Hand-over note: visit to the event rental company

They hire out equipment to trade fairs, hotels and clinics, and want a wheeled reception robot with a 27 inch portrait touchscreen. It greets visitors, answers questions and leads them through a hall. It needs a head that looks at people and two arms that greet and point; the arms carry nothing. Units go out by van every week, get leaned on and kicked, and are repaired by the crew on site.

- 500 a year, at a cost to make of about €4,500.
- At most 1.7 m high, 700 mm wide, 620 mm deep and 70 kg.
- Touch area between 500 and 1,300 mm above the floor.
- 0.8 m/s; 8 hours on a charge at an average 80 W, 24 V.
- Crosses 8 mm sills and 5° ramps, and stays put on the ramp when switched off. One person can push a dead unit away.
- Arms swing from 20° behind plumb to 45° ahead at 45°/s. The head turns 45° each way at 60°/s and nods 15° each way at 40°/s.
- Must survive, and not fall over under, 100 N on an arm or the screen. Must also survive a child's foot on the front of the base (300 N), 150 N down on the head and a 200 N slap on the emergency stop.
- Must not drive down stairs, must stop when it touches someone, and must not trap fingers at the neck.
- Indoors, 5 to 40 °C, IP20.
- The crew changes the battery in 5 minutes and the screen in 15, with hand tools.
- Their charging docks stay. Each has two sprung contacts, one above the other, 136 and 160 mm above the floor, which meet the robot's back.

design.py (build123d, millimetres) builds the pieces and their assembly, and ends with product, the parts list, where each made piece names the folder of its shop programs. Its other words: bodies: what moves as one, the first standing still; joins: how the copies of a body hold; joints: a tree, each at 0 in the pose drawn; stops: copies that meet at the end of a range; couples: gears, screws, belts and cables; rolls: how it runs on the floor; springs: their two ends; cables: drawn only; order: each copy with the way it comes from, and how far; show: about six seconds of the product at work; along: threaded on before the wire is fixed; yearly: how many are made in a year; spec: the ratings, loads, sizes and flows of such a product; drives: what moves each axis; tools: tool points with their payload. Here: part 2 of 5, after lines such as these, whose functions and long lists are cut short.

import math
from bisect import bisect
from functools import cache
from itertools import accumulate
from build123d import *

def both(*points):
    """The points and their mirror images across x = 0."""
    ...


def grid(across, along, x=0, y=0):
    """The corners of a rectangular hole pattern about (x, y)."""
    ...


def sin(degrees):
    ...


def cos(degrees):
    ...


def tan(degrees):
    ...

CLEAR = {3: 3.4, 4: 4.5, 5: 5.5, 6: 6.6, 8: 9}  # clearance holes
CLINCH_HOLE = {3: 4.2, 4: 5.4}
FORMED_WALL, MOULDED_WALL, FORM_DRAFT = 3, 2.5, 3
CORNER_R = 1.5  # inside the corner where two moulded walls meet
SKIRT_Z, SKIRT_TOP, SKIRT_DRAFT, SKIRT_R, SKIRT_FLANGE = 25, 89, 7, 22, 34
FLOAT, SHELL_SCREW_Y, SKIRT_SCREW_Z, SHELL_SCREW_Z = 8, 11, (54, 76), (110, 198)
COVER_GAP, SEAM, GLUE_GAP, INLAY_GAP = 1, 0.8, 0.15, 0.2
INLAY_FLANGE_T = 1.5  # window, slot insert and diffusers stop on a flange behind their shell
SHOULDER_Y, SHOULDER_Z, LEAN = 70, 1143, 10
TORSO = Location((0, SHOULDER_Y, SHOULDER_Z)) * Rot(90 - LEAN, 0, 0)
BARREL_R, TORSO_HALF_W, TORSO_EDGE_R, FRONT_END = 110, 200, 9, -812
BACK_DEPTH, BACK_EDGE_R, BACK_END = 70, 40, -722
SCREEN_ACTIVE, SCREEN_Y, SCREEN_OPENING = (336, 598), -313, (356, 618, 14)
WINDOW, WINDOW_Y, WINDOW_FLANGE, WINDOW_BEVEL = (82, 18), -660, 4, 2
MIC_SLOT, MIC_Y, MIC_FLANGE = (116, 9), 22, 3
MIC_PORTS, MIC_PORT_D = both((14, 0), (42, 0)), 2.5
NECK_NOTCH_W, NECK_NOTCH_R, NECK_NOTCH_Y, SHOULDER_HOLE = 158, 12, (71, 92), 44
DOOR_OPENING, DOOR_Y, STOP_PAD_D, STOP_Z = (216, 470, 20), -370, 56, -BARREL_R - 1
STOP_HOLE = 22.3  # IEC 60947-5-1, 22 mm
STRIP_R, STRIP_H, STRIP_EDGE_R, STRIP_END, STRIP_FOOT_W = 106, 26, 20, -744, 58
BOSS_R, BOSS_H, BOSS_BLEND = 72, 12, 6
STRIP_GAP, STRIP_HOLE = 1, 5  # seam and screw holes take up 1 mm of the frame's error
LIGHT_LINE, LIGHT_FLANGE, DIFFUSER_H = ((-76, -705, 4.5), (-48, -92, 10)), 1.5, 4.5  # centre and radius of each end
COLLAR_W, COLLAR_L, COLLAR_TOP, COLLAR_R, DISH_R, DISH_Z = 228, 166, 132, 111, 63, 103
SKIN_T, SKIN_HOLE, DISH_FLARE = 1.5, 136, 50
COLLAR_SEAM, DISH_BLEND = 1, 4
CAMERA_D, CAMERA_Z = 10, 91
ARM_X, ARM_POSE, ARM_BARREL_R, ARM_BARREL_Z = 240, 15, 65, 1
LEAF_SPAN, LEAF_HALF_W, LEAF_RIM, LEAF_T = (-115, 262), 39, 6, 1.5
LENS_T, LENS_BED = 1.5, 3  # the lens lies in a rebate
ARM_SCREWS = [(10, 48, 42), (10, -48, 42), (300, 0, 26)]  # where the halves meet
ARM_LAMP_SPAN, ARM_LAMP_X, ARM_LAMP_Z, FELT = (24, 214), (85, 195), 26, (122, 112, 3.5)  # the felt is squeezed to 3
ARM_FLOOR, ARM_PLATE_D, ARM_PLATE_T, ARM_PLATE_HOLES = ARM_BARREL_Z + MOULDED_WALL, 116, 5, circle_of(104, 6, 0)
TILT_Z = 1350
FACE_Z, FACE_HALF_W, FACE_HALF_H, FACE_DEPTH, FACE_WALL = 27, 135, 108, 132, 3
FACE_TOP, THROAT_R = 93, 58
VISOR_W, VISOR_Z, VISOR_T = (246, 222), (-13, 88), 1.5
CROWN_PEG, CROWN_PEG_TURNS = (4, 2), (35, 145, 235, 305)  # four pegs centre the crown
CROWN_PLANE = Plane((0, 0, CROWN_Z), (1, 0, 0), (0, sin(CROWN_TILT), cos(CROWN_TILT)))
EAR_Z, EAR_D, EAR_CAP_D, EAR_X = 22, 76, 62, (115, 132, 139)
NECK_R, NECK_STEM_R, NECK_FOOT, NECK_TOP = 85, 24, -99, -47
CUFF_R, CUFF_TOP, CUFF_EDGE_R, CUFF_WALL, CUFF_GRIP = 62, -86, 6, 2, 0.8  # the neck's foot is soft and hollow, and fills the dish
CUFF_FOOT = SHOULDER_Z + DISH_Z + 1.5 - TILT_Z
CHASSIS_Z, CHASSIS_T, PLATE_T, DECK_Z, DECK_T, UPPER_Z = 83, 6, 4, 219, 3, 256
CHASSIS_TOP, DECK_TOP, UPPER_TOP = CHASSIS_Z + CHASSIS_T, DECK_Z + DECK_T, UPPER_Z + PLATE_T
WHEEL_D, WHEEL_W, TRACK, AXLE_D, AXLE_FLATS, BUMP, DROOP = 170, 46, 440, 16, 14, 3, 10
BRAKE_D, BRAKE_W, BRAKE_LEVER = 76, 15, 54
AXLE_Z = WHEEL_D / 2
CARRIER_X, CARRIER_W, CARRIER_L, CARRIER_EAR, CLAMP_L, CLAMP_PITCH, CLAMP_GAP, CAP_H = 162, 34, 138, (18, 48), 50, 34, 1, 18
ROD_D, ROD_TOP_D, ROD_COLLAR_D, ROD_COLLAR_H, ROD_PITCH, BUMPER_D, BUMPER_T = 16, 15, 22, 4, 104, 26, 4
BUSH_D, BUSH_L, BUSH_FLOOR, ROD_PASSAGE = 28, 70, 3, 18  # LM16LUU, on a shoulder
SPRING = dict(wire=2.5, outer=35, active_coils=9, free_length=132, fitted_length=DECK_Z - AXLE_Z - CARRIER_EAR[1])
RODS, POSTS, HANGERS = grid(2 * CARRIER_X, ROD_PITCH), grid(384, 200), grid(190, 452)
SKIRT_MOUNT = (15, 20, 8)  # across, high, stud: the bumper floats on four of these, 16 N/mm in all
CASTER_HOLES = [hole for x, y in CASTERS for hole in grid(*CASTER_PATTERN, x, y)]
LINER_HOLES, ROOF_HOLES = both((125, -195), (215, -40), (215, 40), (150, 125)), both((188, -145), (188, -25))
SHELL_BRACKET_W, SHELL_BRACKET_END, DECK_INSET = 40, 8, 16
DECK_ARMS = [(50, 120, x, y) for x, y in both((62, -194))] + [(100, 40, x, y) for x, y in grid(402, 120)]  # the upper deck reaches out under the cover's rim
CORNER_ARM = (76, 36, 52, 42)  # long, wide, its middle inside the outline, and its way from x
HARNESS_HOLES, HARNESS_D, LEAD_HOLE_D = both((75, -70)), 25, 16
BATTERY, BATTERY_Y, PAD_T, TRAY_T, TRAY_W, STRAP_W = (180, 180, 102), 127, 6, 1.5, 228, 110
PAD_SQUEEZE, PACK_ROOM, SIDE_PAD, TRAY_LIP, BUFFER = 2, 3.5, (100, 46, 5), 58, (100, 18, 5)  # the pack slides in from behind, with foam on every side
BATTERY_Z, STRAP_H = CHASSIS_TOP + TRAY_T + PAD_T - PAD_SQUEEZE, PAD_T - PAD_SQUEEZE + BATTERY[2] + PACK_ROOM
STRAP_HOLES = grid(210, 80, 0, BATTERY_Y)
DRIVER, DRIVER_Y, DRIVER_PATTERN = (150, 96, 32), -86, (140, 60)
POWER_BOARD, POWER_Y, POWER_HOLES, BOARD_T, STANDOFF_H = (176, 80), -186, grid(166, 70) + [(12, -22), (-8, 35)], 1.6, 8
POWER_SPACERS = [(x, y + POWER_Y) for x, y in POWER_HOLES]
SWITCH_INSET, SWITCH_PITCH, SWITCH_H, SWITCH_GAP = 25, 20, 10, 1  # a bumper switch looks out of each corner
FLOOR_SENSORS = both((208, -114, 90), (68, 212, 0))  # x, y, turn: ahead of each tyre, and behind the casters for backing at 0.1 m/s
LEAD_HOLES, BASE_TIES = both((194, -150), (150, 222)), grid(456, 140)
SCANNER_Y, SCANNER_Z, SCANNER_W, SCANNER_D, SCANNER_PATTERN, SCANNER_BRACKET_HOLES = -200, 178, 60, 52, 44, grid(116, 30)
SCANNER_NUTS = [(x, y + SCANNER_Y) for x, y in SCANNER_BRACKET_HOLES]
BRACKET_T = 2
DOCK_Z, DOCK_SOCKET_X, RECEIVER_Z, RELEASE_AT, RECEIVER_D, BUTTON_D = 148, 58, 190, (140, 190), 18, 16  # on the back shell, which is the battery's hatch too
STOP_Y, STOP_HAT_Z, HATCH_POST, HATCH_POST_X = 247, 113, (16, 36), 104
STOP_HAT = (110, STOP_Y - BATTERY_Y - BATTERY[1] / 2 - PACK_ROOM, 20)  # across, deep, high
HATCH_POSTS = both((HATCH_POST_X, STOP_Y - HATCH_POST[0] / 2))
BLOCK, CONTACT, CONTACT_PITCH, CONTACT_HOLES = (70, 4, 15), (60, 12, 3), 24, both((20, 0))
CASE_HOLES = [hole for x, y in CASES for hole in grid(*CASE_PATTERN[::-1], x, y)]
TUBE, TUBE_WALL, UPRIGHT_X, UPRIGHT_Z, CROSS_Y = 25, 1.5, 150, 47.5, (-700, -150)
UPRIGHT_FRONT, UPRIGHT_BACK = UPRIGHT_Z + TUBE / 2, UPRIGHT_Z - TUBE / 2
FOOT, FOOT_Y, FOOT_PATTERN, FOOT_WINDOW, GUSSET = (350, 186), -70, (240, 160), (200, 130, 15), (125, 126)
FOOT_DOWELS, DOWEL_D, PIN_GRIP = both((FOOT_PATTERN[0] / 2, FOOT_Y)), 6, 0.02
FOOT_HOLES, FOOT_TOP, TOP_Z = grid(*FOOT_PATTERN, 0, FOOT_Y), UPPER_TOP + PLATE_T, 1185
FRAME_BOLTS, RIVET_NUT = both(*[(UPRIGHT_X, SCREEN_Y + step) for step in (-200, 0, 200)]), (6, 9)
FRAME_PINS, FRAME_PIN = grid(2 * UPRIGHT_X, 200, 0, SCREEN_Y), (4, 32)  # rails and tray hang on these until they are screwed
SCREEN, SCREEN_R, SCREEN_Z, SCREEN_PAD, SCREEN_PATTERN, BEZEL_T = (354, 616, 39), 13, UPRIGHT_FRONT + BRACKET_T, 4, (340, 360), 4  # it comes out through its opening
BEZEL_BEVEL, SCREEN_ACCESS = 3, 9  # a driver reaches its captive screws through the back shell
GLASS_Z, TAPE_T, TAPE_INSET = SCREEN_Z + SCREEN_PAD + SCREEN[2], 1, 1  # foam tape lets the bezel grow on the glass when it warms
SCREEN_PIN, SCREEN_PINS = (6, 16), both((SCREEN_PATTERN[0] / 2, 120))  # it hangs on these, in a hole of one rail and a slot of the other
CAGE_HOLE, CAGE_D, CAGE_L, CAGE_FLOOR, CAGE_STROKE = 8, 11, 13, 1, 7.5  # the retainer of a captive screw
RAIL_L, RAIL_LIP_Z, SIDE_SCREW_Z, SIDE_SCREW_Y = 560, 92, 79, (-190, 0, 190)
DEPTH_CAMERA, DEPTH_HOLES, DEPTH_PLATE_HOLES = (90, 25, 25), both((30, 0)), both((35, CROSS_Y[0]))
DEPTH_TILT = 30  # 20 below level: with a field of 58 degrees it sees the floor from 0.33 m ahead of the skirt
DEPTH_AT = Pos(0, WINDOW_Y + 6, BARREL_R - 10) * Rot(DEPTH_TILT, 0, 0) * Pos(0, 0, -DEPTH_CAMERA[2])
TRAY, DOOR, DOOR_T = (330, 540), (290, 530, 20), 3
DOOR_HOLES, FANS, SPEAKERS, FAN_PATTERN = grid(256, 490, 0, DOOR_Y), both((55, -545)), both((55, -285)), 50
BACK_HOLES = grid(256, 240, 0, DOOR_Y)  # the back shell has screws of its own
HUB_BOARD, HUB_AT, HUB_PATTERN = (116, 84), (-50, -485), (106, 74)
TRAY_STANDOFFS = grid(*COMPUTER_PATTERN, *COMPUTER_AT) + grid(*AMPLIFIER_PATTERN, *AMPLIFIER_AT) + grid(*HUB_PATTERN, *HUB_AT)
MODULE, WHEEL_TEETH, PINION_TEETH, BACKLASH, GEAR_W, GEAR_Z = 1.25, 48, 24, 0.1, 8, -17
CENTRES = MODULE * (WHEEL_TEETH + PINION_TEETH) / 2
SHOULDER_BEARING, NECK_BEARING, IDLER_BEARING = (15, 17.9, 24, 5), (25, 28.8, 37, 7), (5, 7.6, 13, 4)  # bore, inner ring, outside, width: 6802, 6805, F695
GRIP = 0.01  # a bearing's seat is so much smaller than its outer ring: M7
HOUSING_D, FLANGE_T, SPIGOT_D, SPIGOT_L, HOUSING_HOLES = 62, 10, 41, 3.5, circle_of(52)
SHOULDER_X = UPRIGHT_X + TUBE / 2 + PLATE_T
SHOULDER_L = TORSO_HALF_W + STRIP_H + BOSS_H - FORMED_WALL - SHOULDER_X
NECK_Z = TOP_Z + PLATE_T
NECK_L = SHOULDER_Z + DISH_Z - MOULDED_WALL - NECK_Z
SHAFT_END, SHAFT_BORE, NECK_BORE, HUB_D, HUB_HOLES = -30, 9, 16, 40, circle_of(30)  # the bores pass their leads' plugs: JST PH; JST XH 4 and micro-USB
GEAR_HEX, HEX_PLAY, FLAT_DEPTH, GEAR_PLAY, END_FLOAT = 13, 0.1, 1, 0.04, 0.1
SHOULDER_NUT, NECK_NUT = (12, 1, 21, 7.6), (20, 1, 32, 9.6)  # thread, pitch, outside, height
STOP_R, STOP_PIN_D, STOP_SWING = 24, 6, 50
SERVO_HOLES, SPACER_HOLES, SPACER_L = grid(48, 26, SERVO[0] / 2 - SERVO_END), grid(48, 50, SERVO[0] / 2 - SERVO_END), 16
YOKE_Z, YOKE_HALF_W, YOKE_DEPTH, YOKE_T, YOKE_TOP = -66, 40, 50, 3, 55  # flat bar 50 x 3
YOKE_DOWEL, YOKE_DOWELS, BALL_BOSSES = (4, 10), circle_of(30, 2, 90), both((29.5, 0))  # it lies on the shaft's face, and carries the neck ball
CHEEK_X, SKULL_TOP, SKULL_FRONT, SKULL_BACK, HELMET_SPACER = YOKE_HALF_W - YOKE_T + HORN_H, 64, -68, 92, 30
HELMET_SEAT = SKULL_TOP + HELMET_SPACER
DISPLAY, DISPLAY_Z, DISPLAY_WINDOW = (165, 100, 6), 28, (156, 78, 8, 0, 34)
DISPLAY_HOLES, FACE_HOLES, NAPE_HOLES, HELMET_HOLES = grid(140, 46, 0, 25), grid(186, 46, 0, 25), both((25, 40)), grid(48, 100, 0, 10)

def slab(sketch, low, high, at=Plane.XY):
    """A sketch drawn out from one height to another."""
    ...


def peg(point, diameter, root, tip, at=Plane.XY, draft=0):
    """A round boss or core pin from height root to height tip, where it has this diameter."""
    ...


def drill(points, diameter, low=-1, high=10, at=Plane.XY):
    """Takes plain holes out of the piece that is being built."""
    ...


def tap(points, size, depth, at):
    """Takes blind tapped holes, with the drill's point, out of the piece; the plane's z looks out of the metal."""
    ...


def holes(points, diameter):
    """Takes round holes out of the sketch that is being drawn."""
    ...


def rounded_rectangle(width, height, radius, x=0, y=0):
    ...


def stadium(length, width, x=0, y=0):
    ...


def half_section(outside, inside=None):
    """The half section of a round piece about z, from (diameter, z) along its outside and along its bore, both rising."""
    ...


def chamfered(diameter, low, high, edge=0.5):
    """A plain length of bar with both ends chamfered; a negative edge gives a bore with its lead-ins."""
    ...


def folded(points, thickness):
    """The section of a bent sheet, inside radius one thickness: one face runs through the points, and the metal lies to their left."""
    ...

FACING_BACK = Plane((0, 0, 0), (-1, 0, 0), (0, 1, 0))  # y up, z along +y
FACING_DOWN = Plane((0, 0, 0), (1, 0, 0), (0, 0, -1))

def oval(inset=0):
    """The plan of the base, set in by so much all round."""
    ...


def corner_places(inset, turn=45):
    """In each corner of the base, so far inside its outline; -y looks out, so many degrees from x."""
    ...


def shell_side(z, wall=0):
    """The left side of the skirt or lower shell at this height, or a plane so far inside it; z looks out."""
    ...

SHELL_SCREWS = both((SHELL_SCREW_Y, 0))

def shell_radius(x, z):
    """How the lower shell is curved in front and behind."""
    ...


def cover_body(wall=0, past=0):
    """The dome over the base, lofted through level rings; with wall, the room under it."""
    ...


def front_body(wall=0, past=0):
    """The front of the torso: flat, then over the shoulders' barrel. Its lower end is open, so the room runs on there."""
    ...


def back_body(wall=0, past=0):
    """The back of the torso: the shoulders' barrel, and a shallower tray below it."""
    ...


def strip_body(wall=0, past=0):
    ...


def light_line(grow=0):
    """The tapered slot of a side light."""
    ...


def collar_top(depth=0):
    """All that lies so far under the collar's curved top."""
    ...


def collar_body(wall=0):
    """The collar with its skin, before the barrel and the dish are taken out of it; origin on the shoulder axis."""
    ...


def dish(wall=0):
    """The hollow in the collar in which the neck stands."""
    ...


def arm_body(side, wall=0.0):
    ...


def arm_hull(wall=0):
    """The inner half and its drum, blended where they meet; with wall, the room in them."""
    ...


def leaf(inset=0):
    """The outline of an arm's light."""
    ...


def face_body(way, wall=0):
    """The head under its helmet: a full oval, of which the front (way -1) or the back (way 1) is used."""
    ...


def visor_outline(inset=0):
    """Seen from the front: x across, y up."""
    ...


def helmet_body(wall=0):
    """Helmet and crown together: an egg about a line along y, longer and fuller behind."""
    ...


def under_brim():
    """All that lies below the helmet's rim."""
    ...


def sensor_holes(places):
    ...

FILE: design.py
def waist():
    """The section of the torso with its seam round it, seen from above along the lean: y runs to the back."""
    front, back, half = BARREL_R + COVER_GAP, BACK_DEPTH + COVER_GAP, TORSO_HALF_W + COVER_GAP
    with BuildSketch(mode=Mode.PRIVATE) as outline:
        side = [(half - front * tan(FORM_DRAFT), -front), (half, 0), (half - back * tan(FORM_DRAFT), back)]
        Polygon(*side, *[(-x, y) for x, y in side[::-1]], align=None)
        fillet(outline.vertices().group_by(Axis.Y)[0], TORSO_EDGE_R + COVER_GAP)
        fillet(outline.vertices().group_by(Axis.Y)[-1], BACK_EDGE_R + COVER_GAP)
        fillet([v for v in outline.vertices() if abs(v.Y) < 0.01], 100)
    return outline.sketch


@cache
def make_base_cover():
    with BuildPart() as cover:
        add(cover_body())
        add(cover_body(FORMED_WALL, 3), mode=Mode.SUBTRACT)
        add(slab(waist(), FRONT_END - 10, -600, Plane(TORSO * Rot(-90, 0, 0))), mode=Mode.SUBTRACT)
    return cover.part


# ---------------------------------------------------------------- torso shells

def side_planes():
    """The outer faces of the front shell's side walls, where its screws sit."""
    half = TORSO_HALF_W - SIDE_SCREW_Z * tan(FORM_DRAFT)
    return [Plane((side * half, SCREEN_Y + y, SIDE_SCREW_Z), (0, 1, 0), (side * cos(FORM_DRAFT), 0, sin(FORM_DRAFT))) for side in (1, -1) for y in SIDE_SCREW_Y]


def mic_slot(inset=0):
    (width, height), low = MIC_SLOT, MIC_Y - MIC_SLOT[1] / 2
    with BuildSketch(mode=Mode.PRIVATE) as slot:
        Polygon((5 - width / 2, low), (width / 2 - 5, low), (width / 2 + 1, low + height), (-width / 2 - 1, low + height), align=None)
        fillet(slot.vertices(), 2.2)
        if inset:
            offset(amount=-inset)
    return slot.sketch


def neck_notch(start):
    return rounded_rectangle(NECK_NOTCH_W, 100, NECK_NOTCH_R, 0, start + 50)


def shoulder_hole():
    """Both torso shells close round the waists of the shoulders' housings."""
    return peg((0, 0), SHOULDER_HOLE, -TORSO_HALF_W - 1, TORSO_HALF_W + 1, Plane.YZ)


@cache
def make_torso_front():
    with BuildPart() as front:
        add(front_body())
        add(front_body(FORMED_WALL, 5), mode=Mode.SUBTRACT)
        for opening in (rounded_rectangle(*SCREEN_OPENING, 0, SCREEN_Y), stadium(*WINDOW, 0, WINDOW_Y), mic_slot()):
            add(slab(opening, BARREL_R - 15, BARREL_R + 1), mode=Mode.SUBTRACT)
        chamfer(front.faces().sort_by(Axis.Z)[-1].inner_wires().sort_by(Axis.Y)[0].edges(), WINDOW_BEVEL)
        add([slab(neck_notch(NECK_NOTCH_Y[0]), -1, BARREL_R), shoulder_hole()], mode=Mode.SUBTRACT)
        for plane in side_planes():
            drill([(0, 0)], CLEAR[4], -6, 1, plane)
    return front.part


@cache
def make_torso_back():
    with BuildPart() as back:
        add(back_body())
        add(back_body(FORMED_WALL, 5), mode=Mode.SUBTRACT)
        split(bisect_by=Plane.XY.offset(-SEAM), keep=Keep.BOTTOM)
        add(slab(rounded_rectangle(*DOOR_OPENING, 0, DOOR_Y), -BACK_DEPTH - 1, 10 - BACK_DEPTH), mode=Mode.SUBTRACT)
        add([slab(neck_notch(NECK_NOTCH_Y[1]), -BARREL_R, 1), shoulder_hole()], mode=Mode.SUBTRACT)
        drill(DOOR_HOLES + BACK_HOLES, CLEAR[4], -BACK_DEPTH - 1, 10 - BACK_DEPTH)
        drill(grid(*SCREEN_PATTERN, 0, SCREEN_Y), SCREEN_ACCESS, -BACK_DEPTH - 1, 15 - BACK_DEPTH)
        drill([(0, 0)], STOP_HOLE, STOP_Z - 1, STOP_Z + 10)
    return back.part


@cache
def make_service_door():
    with BuildPart() as door:
        with BuildSketch():
            add(rounded_rectangle(*DOOR, 0, DOOR_Y))
            holes(DOOR_HOLES + [hole for x, y in FANS + SPEAKERS for hole in grid(FAN_PATTERN, FAN_PATTERN, x, y)], CLEAR[4])
            holes(BACK_HOLES, 10)
            for x, y in FANS + SPEAKERS:
                for step in range(-2, 3):
                    with Locations((x, y + 9 * step)):
                        SlotOverall(52 - 4 * step ** 2, 5, mode=Mode.SUBTRACT)
            with Locations((0, DOOR_Y + 180)), GridLocations(90, 10, 2, 7):  # the fans blow in below, and the air leaves here
                SlotOverall(76, 5, mode=Mode.SUBTRACT)
        extrude(amount=DOOR_T, dir=(0, 0, 1))
    return door.part


@cache
def make_left_strip():
    with BuildPart() as strip:
        add(strip_body())
        add(strip_body(FORMED_WALL, 3), mode=Mode.SUBTRACT)
        with BuildSketch(Plane.XZ), Locations((0, STRIP_GAP)):  # the rim follows the drafted sides of both torso shells
            Polygon((0, 0), (-200, -200 * tan(FORM_DRAFT)), (200, -200 * tan(FORM_DRAFT)), align=None)
        extrude(amount=900, both=True, mode=Mode.SUBTRACT)
        add(slab(light_line(), STRIP_H - 10, STRIP_H + 1), mode=Mode.SUBTRACT)
        drill([(0, 0)], HUB_D + 3, STRIP_H, STRIP_H + BOSS_H + 1)
        drill(HOUSING_HOLES, STRIP_HOLE, STRIP_H, STRIP_H + BOSS_H + 1)
    return strip.part


@cache
def make_right_strip():
    with BuildPart() as strip:
        add(mirror(make_left_strip(), Plane.YZ, mode=Mode.PRIVATE))
    return strip.part


LIGHT_FOOT, LIGHT_HEAD = (Vector(x, y) for x, y, _ in LIGHT_LINE)
LIGHT_AT = Location(Plane((LIGHT_FOOT + LIGHT_HEAD) / 2, LIGHT_HEAD - LIGHT_FOOT, (0, 0, 1)))
MIC_GAP = 0.35  # the insert stands square to the barrel, its slot square to the screen
DIFFUSER = LIGHT_AT.inverse() * light_line(LIGHT_FLANGE), LIGHT_AT.inverse() * light_line(-INLAY_GAP), DIFFUSER_H
CAMERA_WINDOW = stadium(*(size + 2 * WINDOW_FLANGE for size in WINDOW)), stadium(*(size - 2 * INLAY_GAP for size in WINDOW)), FORMED_WALL - WINDOW_BEVEL
SLOT_INSERT = rounded_rectangle(*(size + 2 * MIC_FLANGE for size in MIC_SLOT), 3), Pos(0, -MIC_Y) * mic_slot(MIC_GAP), FORMED_WALL + 0.25


def inlay(flange, outline, height):
    """A piece that goes into its opening from behind, up to its flange."""
    with BuildPart(mode=Mode.PRIVATE) as piece:
        extrude(flange, amount=INLAY_FLANGE_T, dir=(0, 0, 1))
        extrude(outline, amount=INLAY_FLANGE_T + height, dir=(0, 0, 1))
    return piece.part


@cache
def make_diffuser():
    with BuildPart() as diffuser:
        add(inlay(*DIFFUSER))
    return diffuser.part


@cache
def make_screen_bezel():
    with BuildPart() as bezel:
        with BuildSketch():
            RectangleRounded(*SCREEN[:2], SCREEN_R)
            RectangleRounded(*SCREEN_ACTIVE, 2, mode=Mode.SUBTRACT)
        extrude(amount=BEZEL_T)
        chamfer(bezel.faces().sort_by(Axis.Z)[-1].inner_wires()[0].edges(), BEZEL_BEVEL)
    return bezel.part


@cache
def make_bezel_tape():
    with BuildPart() as tape:
        with BuildSketch():
            RectangleRounded(*(size - 2 * TAPE_INSET for size in SCREEN[:2]), SCREEN_R - TAPE_INSET)
            RectangleRounded(*(size + 2 * TAPE_INSET for size in SCREEN_ACTIVE), 3, mode=Mode.SUBTRACT)
        extrude(amount=TAPE_T)
    return tape.part


@cache
def make_camera_window():
    with BuildPart() as window:
        add(inlay(*CAMERA_WINDOW))
    return window.part


@cache
def make_slot_insert():
    with BuildPart() as insert:
        add(inlay(*SLOT_INSERT))
        drill(MIC_PORTS, MIC_PORT_D)
    return insert.part


def barrel(seam=COLLAR_SEAM):
    """The torso's barrel and the seam above it, in the collar's coordinates."""
    return Solid.make_cylinder(BARREL_R + seam, 400, Plane.YZ.offset(-200))


@cache
def collar_moulding():
    with BuildPart(mode=Mode.PRIVATE) as collar:
        add(collar_body() & collar_top(SKIN_T))
        add([collar_body(MOULDED_WALL), barrel()], mode=Mode.SUBTRACT)
        add(dish(MOULDED_WALL) & collar_body(MOULDED_WALL / 2))
        fillet(collar.edges(Select.NEW), CORNER_R)
        add(dish(), mode=Mode.SUBTRACT)
        fillet([e for e in collar.edges(Select.NEW) if e.center().Z > DISH_Z + 3], DISH_BLEND)
        drill([(0, 0)], HUB_D + 3, DISH_Z - 5, DISH_Z + 1)
        drill(HOUSING_HOLES, CLEAR[3], DISH_Z - 5, DISH_Z + 1)
    return collar.part


def camera_hole(grow=0):
    return peg((0, CAMERA_Z), CAMERA_D + 2 * grow, COLLAR_L / 2 - 9, COLLAR_L / 2 + 1, Plane.XZ)


@cache
def make_collar():
    with BuildPart() as collar:
        add(collar_moulding())
        add(camera_hole(), mode=Mode.SUBTRACT)
    return collar.part


@cache
def make_collar_skin():
    with BuildPart() as skin:
        add(collar_body())
        add([collar_top(SKIN_T), camera_hole(INLAY_GAP)], mode=Mode.SUBTRACT)
        drill([(0, 0)], SKIN_HOLE, 0, COLLAR_TOP + 1)
    return skin.part


# ---------------------------------------------------------------- arms

@cache
def make_arm_inner():
    with BuildPart() as half:
        add(arm_hull())
        add(arm_hull(MOULDED_WALL), mode=Mode.SUBTRACT)
        inside = arm_body(0, MOULDED_WALL / 2)
        for x, y, z in ARM_SCREWS:  # screw wells
            well = peg((x, y), 10.5, ARM_BARREL_Z + 1, z, draft=0.5)
            add(well if x < ARM_BARREL_R else well & inside)
            add([peg((x, y), 6.5, -1, z - MOULDED_WALL, draft=0.7), peg((x, y), 3.2, 0, z + 1)], mode=Mode.SUBTRACT)
        for x in ARM_LAMP_X:
            add(peg((x, 0), 6, 0, ARM_LAMP_Z, draft=0.7) & inside)
            add(peg((x, 0), 2.1, ARM_LAMP_Z + 1, 11.5, draft=0.5), mode=Mode.SUBTRACT)
        drill(ARM_PLATE_HOLES, CLEAR[3], 0, 6)
        drill([(0, 0)], HUB_D + 0.6, 0, 6)
    return half.part


@cache
def make_arm_plate():
    """Leads the arm's loads from the rim of its drum into the shaft."""
    with BuildPart() as plate:
        with BuildSketch():
            Circle(ARM_PLATE_D / 2)
            for x, y, _ in ARM_SCREWS[:2]:
                add(rounded_rectangle(13, 33, 6, x, y + math.copysign(10, y)), mode=Mode.SUBTRACT)
            holes(ARM_PLATE_HOLES, 3)
            holes(HUB_HOLES, CLEAR[4])
            holes([(0, 0)], SHAFT_BORE + 3)
        extrude(amount=ARM_PLATE_T, dir=(0, 0, 1))
    return plate.part


@cache
def make_arm_outer():
    with BuildPart() as half:
        add(arm_body(1))
        add([arm_body(1, MOULDED_WALL), slab(leaf(LENS_BED), 35, 80)], mode=Mode.SUBTRACT)
        add(slab(leaf(), 35, 80) - arm_body(1, LENS_T), mode=Mode.SUBTRACT)
        for x, y, z in ARM_SCREWS:
            add(peg((x, y), 6, 70, z, draft=0.7) & arm_body(0, MOULDED_WALL / 2))
            add(peg((x, y), 2.2, z - 1, z + 9, draft=0.5), mode=Mode.SUBTRACT)
    return half.part


def lens_outline():
    with BuildSketch(mode=Mode.PRIVATE) as outline:
        add(leaf(INLAY_GAP))
        holes([(0, 0)], HUB_D)  # under the leaf, to reach the hub's screws and the lamp's plug
    return outline.sketch


@cache
def make_arm_lens():
    with BuildPart() as lens:
        extrude(lens_outline(), amount=80, dir=(0, 0, 1))
        add(arm_body(1), mode=Mode.INTERSECT)
        add(arm_body(1, LENS_T), mode=Mode.SUBTRACT)
    return lens.part


@cache
def make_arm_leaf():
    with BuildPart() as cap:
        add(slab(leaf(LEAF_RIM), 36, 80))
        add(arm_body(1, -LEAF_T), mode=Mode.INTERSECT)
        add(arm_body(1), mode=Mode.SUBTRACT)
    return cap.part


@cache
def make_felt_ring():
    with BuildPart() as ring:
        with BuildSketch():
            Circle(FELT[0] / 2)
            Circle(FELT[1] / 2, mode=Mode.SUBTRACT)
        extrude(amount=FELT[2])
    return ring.part


# ---------------------------------------------------------------- head

def face_notches(grow=0):
    """What is taken out of both halves along their seam: the top, the throat and the ears."""
    top = Face(Wire.make_polygon([(0, FACE_TOP - grow), (250, FACE_TOP - grow + 250 * tan(4)), (250, 200), (-250, 200), (-250, FACE_TOP - grow + 250 * tan(4))]))
    return [slab(top, -250, 250, Plane.YZ), peg((0, 0), 2 * (THROAT_R + grow), -120, -40), *(peg((0, EAR_Z), EAR_D + 2 * (INLAY_GAP + grow), side * 110, side * 200, Plane.YZ) for side in (1, -1))]


@cache
def make_face_front():
    with BuildPart() as face:
        add(face_body(-1))
        add(face_body(-1, FACE_WALL), mode=Mode.SUBTRACT)
        split(bisect_by=Plane.XZ)
        add(face_notches(), mode=Mode.SUBTRACT)
        add(slab(visor_outline(), 20, 200, Plane.XZ) - face_body(-1, VISOR_T), mode=Mode.SUBTRACT)  # the visor's bed
        add(slab(rounded_rectangle(*DISPLAY_WINDOW), 20, 200, Plane.XZ), mode=Mode.SUBTRACT)
        for point in FACE_HOLES:
            add(peg(point, 6, 120, -SKULL_FRONT, Plane.XZ, 0.7) & face_body(-1, (VISOR_T + FACE_WALL) / 2))
            add(peg(point, 2.1, -SKULL_FRONT - 1, 17 - SKULL_FRONT, Plane.XZ, 0.5), mode=Mode.SUBTRACT)
    return face.part


@cache
def make_face_back():
    with BuildPart() as nape:
        add(face_body(1))
        add(face_body(1, FACE_WALL), mode=Mode.SUBTRACT)
        split(bisect_by=Plane.XZ, keep=Keep.BOTTOM)
        add(face_notches(), mode=Mode.SUBTRACT)
        for point in NAPE_HOLES:  # screw wells
            add(peg(point, 12, 200, SKULL_BACK, FACING_BACK, 1) & face_body(1, FACE_WALL / 2))
            add([peg(point, 7.5, 200, SKULL_BACK + MOULDED_WALL, FACING_BACK, 1), peg(point, CLEAR[3], SKULL_BACK - 1, SKULL_BACK + 5, FACING_BACK)], mode=Mode.SUBTRACT)
    return nape.part


@cache
def make_visor():
    with BuildPart() as visor:
        add(slab(visor_outline(0.3), 20, 200, Plane.XZ))
        add(face_body(-1), mode=Mode.INTERSECT)
        add(face_body(-1, VISOR_T), mode=Mode.SUBTRACT)
    return visor.part


@cache
def helmet_hull(wall=0):
    """The helmet, cut off flat where the crown sits on it."""
    return helmet_body(wall).solid().split(CROWN_PLANE.offset(-wall), Keep.BOTTOM)


def crown_pegs():
    """Where the pegs' tips just clear the inside of the crown."""
    (diameter, height), points = CROWN_PEG, []
    for turn in CROWN_PEG_TURNS:
        ray = Axis(CROWN_PLANE.offset(height).origin, CROWN_PLANE.x_dir * cos(turn) + CROWN_PLANE.y_dir * sin(turn))
        reach = max((point - ray.position).dot(ray.direction) for point, _ in helmet_body(MOULDED_WALL).solid().find_intersection_points(ray)) - diameter / 2 - 0.5
        points.append((reach * cos(turn), reach * sin(turn)))
    return points


@cache
def make_helmet():
    room = helmet_hull(MOULDED_WALL)
    with BuildPart() as helmet:
        add(helmet_hull())
        add([room.fillet(CORNER_R, room.faces().filter_by(GeomType.PLANE).edges()), under_brim()], mode=Mode.SUBTRACT)
        add([peg(point, CROWN_PEG[0], -1, CROWN_PEG[1], CROWN_PLANE, 10) for point in crown_pegs()])
        for point in HELMET_HOLES:  # screw wells, under the crown
            add(peg(point, 12, 150, HELMET_SEAT, draft=1).split(CROWN_PLANE.offset(-1), Keep.BOTTOM))
            fillet(helmet.edges(Select.NEW), CORNER_R)
            add([peg(point, 7.5, 150, HELMET_SEAT + MOULDED_WALL, draft=1), peg(point, CLEAR[3], HELMET_SEAT - 1, HELMET_SEAT + 5)], mode=Mode.SUBTRACT)
            fillet(helmet.edges(Select.NEW).sort_by(Axis.Z)[-1], 2 * CORNER_R)
    return helmet.part


@cache
def make_crown():
    with BuildPart() as crown:
        add(CROWN_PLANE.location.inverse() * helmet_body())
        add(CROWN_PLANE.location.inverse() * helmet_body(MOULDED_WALL), mode=Mode.SUBTRACT)
        split(bisect_by=Plane.XY.offset(GLUE_GAP))
    return crown.part


EAR_RING = chamfered(EAR_D, 0, EAR_X[1] - EAR_X[0], 1), [(EAR_CAP_D - 8, 0), (EAR_CAP_D - 8, 13), (EAR_CAP_D, 13), (EAR_CAP_D, EAR_X[1] - EAR_X[0])]
EAR_CAP_RIM, EAR_CAP_H = 5, EAR_X[2] - EAR_X[0] - 13


@cache
def make_ear_ring():
    with BuildPart() as ring:
        revolve(half_section(*EAR_RING), Axis.Z)
    return ring.part


@cache
def make_ear_cap():
    radius = EAR_CAP_D / 2 - 0.05
    with BuildPart() as cap:
        with BuildSketch(Plane.XZ):
            with BuildLine():
                Polyline((0, EAR_CAP_H), (0, 0), (radius, 0), (radius, EAR_CAP_RIM))
                TangentArc((0, EAR_CAP_H), (radius, EAR_CAP_RIM), tangent=(1, 0))
            make_face()
        revolve(axis=Axis.Z)
    return cap.part


def neck_stem(wall=0):
    """The sleeve under the neck ball, round the shaft; with wall, the room in it."""
    return peg((0, 0), 2 * (NECK_STEM_R - wall), MOULDED_WALL + wall + 2 - NECK_R, NECK_FOOT - wall, draft=1)


@cache
def make_neck_ball():
    with BuildPart() as ball:
        Sphere(NECK_R)
        split(bisect_by=Plane.XY.offset(NECK_TOP), keep=Keep.BOTTOM)
        add(neck_stem())
        fillet(ball.edges(Select.NEW), CORNER_R)
        Sphere(NECK_R - MOULDED_WALL, mode=Mode.SUBTRACT)
        add(neck_stem(MOULDED_WALL), mode=Mode.SUBTRACT)
        fillet(ball.edges(Select.NEW).sort_by(Axis.Z)[-1], CORNER_R + MOULDED_WALL)
        for point in BALL_BOSSES:
            add(peg(point, 6, -NECK_R, YOKE_Z, draft=0.7) & Solid.make_sphere(NECK_R - MOULDED_WALL / 2))
            add(peg(point, 2.1, YOKE_Z + 1, YOKE_Z - 11, draft=0.5), mode=Mode.SUBTRACT)
    return ball.part


def cuff_body(wall=0):
    """The cuff as a solid, or with wall the room under it, round the hub that grips the ball's sleeve."""
    with BuildPart(mode=Mode.PRIVATE) as drum:
        add(peg((0, 0), 2 * (CUFF_R - wall), CUFF_FOOT - wall, CUFF_TOP - wall, draft=2))
        fillet(drum.faces().sort_by(Axis.Z)[-1].edges(), CUFF_EDGE_R - wall)
        add(peg((0, 0), 2 * (NECK_STEM_R - CUFF_GRIP + wall), CUFF_TOP + 1, NECK_FOOT if wall else CUFF_FOOT, draft=1), mode=Mode.SUBTRACT)
    return drum.part


@cache
def make_neck_cuff():
    with BuildPart() as cuff:
        add(cuff_body())
        add(cuff_body(CUFF_WALL), mode=Mode.SUBTRACT)
    return cuff.part


# ---------------------------------------------------------------- chassis

SWITCHES, FLOOR_PLACES = corner_places(SWITCH_INSET), [Pos(x, y) * Rot(0, 0, turn) for x, y, turn in FLOOR_SENSORS]
SWITCH_HOLES, FLOOR_HOLES, DRIVER_HOLES = sensor_holes(SWITCHES), sensor_holes(FLOOR_PLACES), grid(*DRIVER_PATTERN, 0, DRIVER_Y)
CHASSIS_TAPS = {6: CASTER_HOLES, 5: STRAP_HOLES, 4: DRIVER_HOLES + CASE_HOLES, 3: SWITCH_HOLES + FLOOR_HOLES + POWER_SPACERS}
UPPER_TAPS = {4: ROOF_HOLES}


def tapped_holes(taps):
    for size, points in taps.items():
        holes(points, size)

@cache
def make_chassis_plate():
    with BuildPart() as plate:
        with BuildSketch():
            add(oval(12))
            for inner, length in ((CARRIER_X - 44, CLAMP_L + 6), (CARRIER_X + CARRIER_W / 2 - 1, BRAKE_D + 8), ((TRACK - WHEEL_W) / 2 - 5, WHEEL_D + 10)):  # bays for clamp, brake and wheel
                add([rounded_rectangle(200, length, 5, x) for x, _ in both((inner + 100, 0))], mode=Mode.SUBTRACT)
            holes(POSTS + RODS + HATCH_POSTS, CLEAR[6])
            holes(HANGERS, CLEAR[4])
            holes(LEAD_HOLES, LEAD_HOLE_D)  # for the floor sensors' leads
            add(rounded_rectangle(136, 100, 15, 0, BATTERY_Y - 25), mode=Mode.SUBTRACT)  # shut by the battery's tray
            tapped_holes(CHASSIS_TAPS)
        extrude(amount=CHASSIS_T, dir=(0, 0, 1))
    return plate.part


@cache
def make_scanner_deck():
    with BuildPart() as deck:
        with BuildSketch():
            add(oval(DECK_INSET))
            add([rounded_rectangle(SCANNER_W + 4, SCANNER_W + 4, 4, 0, SCANNER_Y), rounded_rectangle(200, 190, 20, 0, BATTERY_Y - 10)], mode=Mode.SUBTRACT)
            holes(POSTS + RODS, CLEAR[6])
            holes(HARNESS_HOLES, HARNESS_D)
            holes(LINER_HOLES + SCANNER_NUTS, CLINCH_HOLE[4])
        extrude(amount=DECK_T, dir=(0, 0, 1))
    return deck.part


@cache
def make_upper_deck():
    with BuildPart() as deck:
        with BuildSketch():
            add(rounded_rectangle(414, 304, 15, 0, -18))
            add([rounded_rectangle(width, length, 8, x, y) for width, length, x, y in DECK_ARMS])
            length, width, inset, turn = CORNER_ARM
            with Locations(*corner_places(inset, turn)[:2]):
                RectangleRounded(width, length, 8)
            holes(POSTS, CLEAR[6])
            holes(FOOT_HOLES, CLEAR[8])
            holes(FOOT_DOWELS, DOWEL_D - PIN_GRIP)
            add([rounded_rectangle(*FOOT_WINDOW, 0, FOOT_Y), rounded_rectangle(260, 66, 15, 0, 70)], mode=Mode.SUBTRACT)
            tapped_holes(UPPER_TAPS)
        extrude(amount=PLATE_T, dir=(0, 0, 1))
    return deck.part


# Round bars tapped at both ends: outside, thread, its depth
ROD_SHOULDER = AXLE_Z + CARRIER_EAR[0] + BUSH_FLOOR + BUSH_L + BUMP + BUMPER_T - CHASSIS_TOP
DECK_POST = chamfered(14, 0, DECK_Z - CHASSIS_TOP), 6, 14
HANGER = chamfered(10, 0, CHASSIS_Z - SKIRT_MOUNT[1] - SKIRT_Z - FORMED_WALL), 4, 10
BACK_POST = chamfered(10, 0, UPRIGHT_BACK - TRAY_T + BACK_DEPTH - FORMED_WALL), 4, 12
GUIDE_ROD = (chamfered(ROD_D - 0.03, 0, ROD_SHOULDER)[:2] + [(ROD_D - 0.03, ROD_SHOULDER)] + chamfered(ROD_COLLAR_D, ROD_SHOULDER, ROD_SHOULDER + ROD_COLLAR_H)
             + [(ROD_TOP_D, ROD_SHOULDER + ROD_COLLAR_H)] + chamfered(ROD_TOP_D, 0, DECK_Z - CHASSIS_TOP)[2:]), 6, 12
DECK_SPACER = chamfered(14, 0, UPPER_Z - DECK_TOP), chamfered(CLEAR[6], 0, UPPER_Z - DECK_TOP, 0)[1:3]


def tapped_bar(outside, size, depth):
    with BuildPart() as bar:
        revolve(half_section(outside), Axis.Z)
        for end in (FACING_DOWN, Plane.XY.offset(outside[-1][1])):
            tap([(0, 0)], size, depth, end)
    return bar.part


@cache
def make_deck_post():
    return tapped_bar(*DECK_POST)


@cache
def make_hanger():
    return tapped_bar(*HANGER)


@cache
def make_back_post():
    return tapped_bar(*BACK_POST)


@cache
def make_guide_rod():
    return tapped_bar(*GUIDE_ROD)


@cache
def make_deck_spacer():
    with BuildPart() as spacer:
        revolve(half_section(*DECK_SPACER), Axis.Z)
    return spacer.part


EAR_H = CARRIER_EAR[1] - CARRIER_EAR[0]
CLAMP_HOLES, BUSH_HOLES, CLAMP_THREAD = [(0, side * CLAMP_PITCH / 2) for side in (1, -1)], [(0, side * ROD_PITCH / 2) for side in (1, -1)], 16
GROOVE_W = AXLE_D + 0.2


@cache
def make_wheel_carrier():
    with BuildPart() as carrier:
        with Locations((0, 0, CARRIER_EAR[0])):
            Box(CARRIER_W, CARRIER_L, EAR_H, align=(Align.CENTER, Align.CENTER, Align.MIN))
        with Locations((0, 0, CLAMP_GAP / 2)):
            Box(CARRIER_W, CLAMP_L, CARRIER_EAR[0], align=(Align.CENTER, Align.CENTER, Align.MIN))
        Box(CARRIER_W, GROOVE_W, AXLE_FLATS, mode=Mode.SUBTRACT)  # grips the axle's flats
        drill(BUSH_HOLES, ROD_PASSAGE, 0, CARRIER_EAR[1])
        drill(BUSH_HOLES, BUSH_D - GRIP, CARRIER_EAR[0] + BUSH_FLOOR, CARRIER_EAR[1])
        tap(CLAMP_HOLES, 6, CLAMP_THREAD, FACING_DOWN.offset(-CLAMP_GAP / 2))
    return carrier.part


@cache
def make_axle_cap():
    with BuildPart() as cap:
        with Locations((0, 0, -CAP_H)):
            Box(CARRIER_W, CLAMP_L, CAP_H - CLAMP_GAP / 2, align=(Align.CENTER, Align.CENTER, Align.MIN))
        Box(CARRIER_W, GROOVE_W, AXLE_FLATS, mode=Mode.SUBTRACT)
        drill(CLAMP_HOLES, CLEAR[6], -CAP_H, 0)
    return cap.part


@cache
def make_wheel_spring():
    with BuildPart() as spring:
        with BuildSketch():
            Circle(SPRING["outer"] / 2)
            Circle(SPRING["outer"] / 2 - SPRING["wire"], mode=Mode.SUBTRACT)
        extrude(amount=SPRING["fitted_length"])
    return spring.part


@cache
def make_battery_tray():
    front = -BATTERY[1] / 2 - PACK_ROOM - TRAY_T
    with BuildPart() as tray:
        add(slab(folded([(front, TRAY_LIP), (front, 0), (BATTERY[1] / 2, 0)], TRAY_T), -TRAY_W / 2, TRAY_W / 2, Plane.YZ))
        drill([(x, y - BATTERY_Y) for x, y in STRAP_HOLES], CLEAR[5])
        drill([(x, y - BATTERY_Y) for x, y in CASTER_HOLES if BATTERY_Y < y < BATTERY_Y + BATTERY[1] / 2 and abs(x) < TRAY_W / 2], 9)  # over the caster's screws
    return tray.part


@cache
def make_side_pad():
    with BuildPart() as pad:
        with BuildSketch():
            RectangleRounded(*SIDE_PAD[:2], 4)
        extrude(amount=SIDE_PAD[2])
    return pad.part


@cache
def make_battery_stop():
    """Screwed to two posts, it holds the pack against the tray's lip."""
    width, depth, height = STOP_HAT
    side = [(HATCH_POST_X + HATCH_POST[0] / 2, TRAY_T), (width / 2, TRAY_T), (width / 2, TRAY_T - depth)]
    with BuildPart() as stop:
        add(slab(folded(side + [(-x, y) for x, y in side[::-1]], TRAY_T), -height / 2, height / 2))
        drill(both((HATCH_POST_X, 0)), CLEAR[5], -1, 5, FACING_BACK)
    return stop.part


@cache
def make_battery_buffer():
    with BuildPart() as buffer:
        with BuildSketch():
            RectangleRounded(*BUFFER[:2], 4)
        extrude(amount=BUFFER[2])
    return buffer.part


@cache
def make_battery_pad():
    with BuildPart() as pad:
        with BuildSketch():
            RectangleRounded(BATTERY[0] - 6, BATTERY[1] - 6, 8)
        extrude(amount=PAD_T)
    return pad.part


@cache
def make_battery_strap():
    half = BATTERY[0] / 2 + PACK_ROOM
    side = [(TRAY_W / 2 + 2, 0), (half, 0), (half, STRAP_H)]
    with BuildPart() as strap:
        add(slab(folded([(-x, z) for x, z in side] + side[::-1], TRAY_T), -STRAP_W / 2, STRAP_W / 2, Plane.XZ))
        drill([(x, y - BATTERY_Y) for x, y in STRAP_HOLES], CLEAR[5])
    return strap.part


@cache
def make_scanner_bracket():
    half, high = SCANNER_W / 2 + 12, DECK_Z - SCANNER_Z
    side = [(half, 0), (half, high), (half + 26, high)]
    with BuildPart() as bracket:
        add(slab(folded([(x, z) for x, z in side[::-1]] + [(-x, z) for x, z in side], BRACKET_T), -SCANNER_W / 2, SCANNER_W / 2, Plane.XZ))
        drill(grid(SCANNER_PATTERN, SCANNER_PATTERN), CLEAR[3], -5, 1)
        drill(SCANNER_BRACKET_HOLES, CLEAR[4], high - 5, high + 1)
    return bracket.part


HATCH_TAPS, HATCH_THREAD = [(0, STOP_HAT_Z - CHASSIS_TOP)], 12


@cache
def make_hatch_post():
    side, height = HATCH_POST
    with BuildPart() as post:
        with BuildSketch():
            Rectangle(side, side)
        extrude(amount=height)
        tap([(0, 0)], 6, HATCH_THREAD, FACING_DOWN)
        drill(HATCH_TAPS, 5, -side, side, FACING_BACK)
    return post.part


SHELL_BRACKET_IN = FORMED_WALL + 0.3


@cache
def make_shell_bracket():
    """Stands on the skirt's side, and carries both lower shells behind their seam."""
    faces = [shell_side(z, SHELL_BRACKET_IN) for z in SKIRT_SCREW_Z + SHELL_SCREW_Z]
    low, high = faces[0].from_local_coords((0, -SHELL_BRACKET_END)), faces[-1].from_local_coords((0, SHELL_BRACKET_END))
    knee = Axis(low, faces[0].y_dir).intersect(faces[-1])
    with BuildPart() as bracket:
        add(slab(folded([(p.X, p.Z) for p in (low, knee, high)], BRACKET_T), -SHELL_BRACKET_W / 2, SHELL_BRACKET_W / 2, Plane.XZ))
        for face in faces:
            drill(SHELL_SCREWS, CLINCH_HOLE[4], -5, 1, face)
    return bracket.part


@cache
def make_contact_block():
    """A flat seat for a contact on the curved shell; y looks out."""
    (length, thick, height), radius = BLOCK, shell_radius(0, DOCK_Z)
    with BuildPart() as block:
        with BuildSketch() as outline:
            Rectangle(length, 2 * thick)
            holes([(0, -radius)], 2 * radius)
            fillet(outline.vertices().group_by(Axis.Y)[-1], 2)
        extrude(amount=height)
        drill([(x, height / 2) for x, _ in CONTACT_HOLES], CLEAR[3], -thick, thick, FACING_BACK)
    return block.part


@cache
def make_charging_contact():
    with BuildPart() as contact:
        with BuildSketch():
            SlotOverall(*CONTACT[:2])
        extrude(amount=CONTACT[2])
        with Locations(*[(x, y, CONTACT[2]) for x, y in CONTACT_HOLES]):
            CounterSinkHole(CLEAR[3] / 2, 6.72 / 2, counter_sink_angle=90)  # ISO 10642 M3
    return contact.part


def bare_board(size, screws):
    with BuildPart() as board:
        with BuildSketch():
            RectangleRounded(*size, 3)
            holes(screws, 3.2)
        extrude(amount=BOARD_T)
    return board.part


@cache
def make_power_board():
    return bare_board(POWER_BOARD, POWER_HOLES)


@cache
def make_hub_board():
    return bare_board(HUB_BOARD, grid(*HUB_PATTERN))


# ---------------------------------------------------------------- torso frame

def along_lean(z, depth=UPRIGHT_Z):
    """How far up the lean from the shoulder axis a line so far forward is at height z."""
    return (z - SHOULDER_Z - depth * sin(LEAN)) / cos(LEAN)


def square_tube():
    with BuildSketch(mode=Mode.PRIVATE) as tube:
        RectangleRounded(TUBE, TUBE, 2)
        RectangleRounded(TUBE - 2 * TUBE_WALL, TUBE - 2 * TUBE_WALL, 0.5, mode=Mode.SUBTRACT)
    return tube.sketch


@cache
def make_upright():
    with BuildPart() as upright:
        add(slab(square_tube(), -50 - along_lean(TOP_Z), 50 - along_lean(FOOT_TOP), Plane.XZ))
        for z, keep in ((FOOT_TOP, Keep.TOP), (TOP_Z, Keep.BOTTOM)):
            split(bisect_by=Plane((0, along_lean(z), 0), z_dir=(0, cos(LEAN), sin(LEAN))), keep=keep)
        drill([(0, y) for _, y in FRAME_BOLTS[::2]], RIVET_NUT[0], -TUBE, TUBE)
        drill([(0, y) for _, y in FRAME_PINS[::2]], FRAME_PIN[0], -TUBE, TUBE)
    return upright.part


CROSS_HOLES = [(x, 0) for x, _ in DEPTH_PLATE_HOLES]


@cache
def make_cross_tube():
    with BuildPart() as tube:
        add(slab(square_tube(), TUBE / 2 - UPRIGHT_X, UPRIGHT_X - TUBE / 2, Plane.YZ))
        drill(CROSS_HOLES, RIVET_NUT[0], 0, TUBE)
    return tube.part


@cache
def make_foot_plate():
    with BuildPart() as plate:
        with BuildSketch():
            add(rounded_rectangle(*FOOT, 8, 0, FOOT_Y))
            add(rounded_rectangle(*FOOT_WINDOW, 0, FOOT_Y), mode=Mode.SUBTRACT)
            holes(FOOT_HOLES, CLEAR[8])
            holes(FOOT_DOWELS, DOWEL_D + 0.3)
        extrude(amount=PLATE_T)
    return plate.part


@cache
def make_gusset():
    (length, high), lean = GUSSET, tan(LEAN)
    with BuildPart() as gusset:
        with BuildSketch():
            Polygon((8, 0), (length, 0), (length, 10), (high * lean + 10, high), (high * lean, high), (8 * lean, 8), align=None)
        extrude(amount=PLATE_T)
    return gusset.part


DRIVE_TAPS = {4: [(x + CENTRES, y) for x, y in SPACER_HOLES]}


def drive_holes():
    """The holes of one geared axis: the housing's spigot with a notch for its stop pin, its screws, the pinion's bearing and the servo's spacers."""
    Circle(SPIGOT_D / 2 + 0.15, mode=Mode.SUBTRACT)
    SlotCenterPoint((-STOP_R + 4, 0), (-STOP_R, 0), STOP_PIN_D + 0.4, mode=Mode.SUBTRACT)
    holes(HOUSING_HOLES, CLEAR[4])
    holes([(CENTRES, 0)], IDLER_BEARING[2] - GRIP)
    tapped_holes(DRIVE_TAPS)


@cache
def make_shoulder_plate():
    with BuildPart() as plate:
        with BuildSketch() as outline:
            Polygon((-34, 36), (-34, -30), (-20, 4 - UPRIGHT_FRONT), (94, 4 - UPRIGHT_FRONT), (94, 36), align=None)
            fillet(outline.vertices(), 5)
            drive_holes()
        extrude(amount=PLATE_T)
    return plate.part


@cache
def make_top_plate():
    with BuildPart() as plate:
        with BuildSketch():
            add(rounded_rectangle(2 * SHOULDER_X + 4, 96, 5, 0, -10))
            drive_holes()
        extrude(amount=PLATE_T)
    return plate.part


CAGE_SEATS = grid(*SCREEN_PATTERN)[::2]


@cache
def make_screen_rail():
    def wall(z):
        return TORSO_HALF_W - FORMED_WALL - z * tan(FORM_DRAFT)

    with BuildPart() as rail:
        add(slab(folded([(UPRIGHT_X - TUBE / 2, UPRIGHT_FRONT), (wall(UPRIGHT_FRONT), UPRIGHT_FRONT), (wall(RAIL_LIP_Z), RAIL_LIP_Z)], BRACKET_T), -RAIL_L / 2, RAIL_L / 2, Plane.XZ))
        drill([(x, y - SCREEN_Y) for x, y in FRAME_BOLTS[::2]], CLEAR[4], UPRIGHT_FRONT - 1, SCREEN_Z + 1)
        drill(CAGE_SEATS, CAGE_HOLE, UPRIGHT_FRONT - 1, SCREEN_Z + 1)
        (x, y), hole = SCREEN_PINS[0], SCREEN_PIN[0] + 0.2
        drill([(x, y)], hole, UPRIGHT_FRONT - 1, SCREEN_Z + 1)
        add(slab(stadium(hole + 2, hole, x, -y), UPRIGHT_FRONT - 1, SCREEN_Z + 1), mode=Mode.SUBTRACT)
        drill([(x, y - SCREEN_Y) for x, y in FRAME_PINS[::2]], FRAME_PIN[0] + 0.4, UPRIGHT_FRONT - 1, SCREEN_Z + 1)
        for plane in side_planes()[:3]:
            drill([(-SCREEN_Y, 0)], CLINCH_HOLE[4], -8, 0, plane)
    return rail.part


@cache
def make_camera_plate():
    seat = Plane(DEPTH_AT)
    end = seat.from_local_coords((0, DEPTH_CAMERA[1] / 2, 0))
    knee = end.Y - (end.Z - SCREEN_Z) / tan(DEPTH_TILT)
    with BuildPart() as plate:
        add(slab(folded([(end.Y, end.Z), (knee, SCREEN_Z), (CROSS_Y[0] - TUBE / 2, SCREEN_Z)], BRACKET_T), -DEPTH_CAMERA[0] / 2, DEPTH_CAMERA[0] / 2, Plane.YZ))
        drill(DEPTH_PLATE_HOLES, CLEAR[4], UPRIGHT_FRONT - 1, SCREEN_Z + 1)
        drill(DEPTH_HOLES, CLEAR[3], -5, 1, seat)
        add(slab(stadium(24, 14), -5, 1, seat), mode=Mode.SUBTRACT)
    return plate.part


@cache
def make_board_tray():
    low, high = DOOR_Y - TRAY[1] / 2, DOOR_Y + TRAY[1] / 2
    with BuildPart() as tray:
        add(slab(folded([(high, -14), (high, 0), (low, 0), (low, -14)], TRAY_T), -TRAY[0] / 2, TRAY[0] / 2, Plane.YZ))
        drill(FRAME_BOLTS + DOOR_HOLES + BACK_HOLES, CLEAR[4], -5, 1)
        drill(FRAME_PINS[::2], FRAME_PIN[0] + 0.4, -5, 1)
        drill(FRAME_PINS[1::2], FRAME_PIN[0] + 2, -5, 1)
        drill(TRAY_STANDOFFS, CLINCH_HOLE[3], -5, 1)
        for y in (-180, -262, -580):  # for the screen's cables and its cooling air
            add(slab(rounded_rectangle(190, 64, 12, 0, y), -5, 1), mode=Mode.SUBTRACT)
    return tray.part


# ---------------------------------------------------------------- geared axes

def housing_profile(length, bearing, waist_d):
    """A spigot, two flanges and a waist; inside, a seat at each end. The lower one is a little deep, so that the shaft's nut loads no ball."""
    seat, width = bearing[2] - GRIP, bearing[3]
    low = -SPIGOT_L + width + END_FLOAT
    outside = [(SPIGOT_D - 1, -SPIGOT_L), (SPIGOT_D, 0.5 - SPIGOT_L), (SPIGOT_D, 0), (HOUSING_D - 1, 0), (HOUSING_D, 0.5), (HOUSING_D, FLANGE_T), (waist_d, FLANGE_T),
               (waist_d, length - FLANGE_T), (HOUSING_D, length - FLANGE_T), (HOUSING_D, length - 0.5), (HOUSING_D - 1, length)]
    inside = [(seat + 0.6, -SPIGOT_L), (seat, 0.3 - SPIGOT_L), (seat, low), (seat - 2.5, low), (seat - 2.5, length - width), (seat, length - width), (seat, length - 0.3), (seat + 0.6, length)]
    return outside, inside


SHOULDER_HOUSING, NECK_HOUSING = housing_profile(SHOULDER_L, SHOULDER_BEARING, 32), housing_profile(NECK_L, NECK_BEARING, 41)


def housing(outside, inside):
    length = outside[-1][1]
    with BuildPart() as spool:
        revolve(half_section(outside, inside), Axis.Z)
        drill(HOUSING_HOLES, 4, 0, FLANGE_T)
        drill([(-STOP_R, 0)], STOP_PIN_D - PIN_GRIP, 0, FLANGE_T)
        drill(HOUSING_HOLES, 3, length - FLANGE_T, length)
    return spool.part


@cache
def make_shoulder_housing():
    return housing(*SHOULDER_HOUSING)


@cache
def make_neck_housing():
    return housing(*NECK_HOUSING)


ARM_FACE, NECK_FACE = ARM_X + ARM_FLOOR - SHOULDER_X, TILT_Z + YOKE_Z - NECK_Z
HUB_THREAD, FLATS_START, FLATS_END, STOP_SLOT_W = 11, GEAR_Z + 2.5, 0.3 - SPIGOT_L, STOP_PIN_D + 0.4


def ring_face(bearing):
    """The diameter of what bears on a bearing's inner ring."""
    return bearing[1] - 0.2


def shaft_profile(bearing, nut, bore, length, face):
    seat, collar = bearing[0], ring_face(bearing)
    thread = chamfered(nut[0], SHAFT_END, FLATS_START)[:2] + [(nut[0], FLATS_START)]
    return thread + chamfered(seat, FLATS_START, length)[:2] + [(seat, length), (collar, length), (collar, length + 1), *chamfered(HUB_D, length + 1, face)], chamfered(bore, SHAFT_END, face, -0.5)


def spacer_profile(bearing, length):
    between = length + SPIGOT_L - 2 * bearing[3]
    return [(ring_face(bearing), 0), (ring_face(bearing), between)], [(bearing[0] + 0.2, 0), (bearing[0] + 0.2, between)]


SHOULDER_SHAFT, NECK_SHAFT = shaft_profile(SHOULDER_BEARING, SHOULDER_NUT, SHAFT_BORE, SHOULDER_L, ARM_FACE), shaft_profile(NECK_BEARING, NECK_NUT, NECK_BORE, NECK_L, NECK_FACE)
SHOULDER_SPACER, NECK_SPACER = spacer_profile(SHOULDER_BEARING, SHOULDER_L), spacer_profile(NECK_BEARING, NECK_L)


def flats_of(seat):
    """What is taken off a shaft for the flats that drive its gear."""
    return [Solid.make_box(seat, 4, FLATS_END - FLATS_START, Plane((-seat / 2, side * (seat / 2 - FLAT_DEPTH + 2) - 2, FLATS_START))) for side in (1, -1)]


def hexagon(across):
    with BuildSketch(mode=Mode.PRIVATE) as shape:
        RegularPolygon(across / 2, 6, major_radius=False)
    return shape.sketch


@cache
def make_shoulder_shaft():
    with BuildPart() as shaft:
        revolve(half_section(*SHOULDER_SHAFT), Axis.Z)
        add(peg((0, 0), HUB_D, FLATS_START, FLATS_END) - slab(hexagon(GEAR_HEX - HEX_PLAY), FLATS_START, FLATS_END), mode=Mode.SUBTRACT)
        drill(HUB_HOLES, 4, SHOULDER_L, ARM_FACE)
    return shaft.part
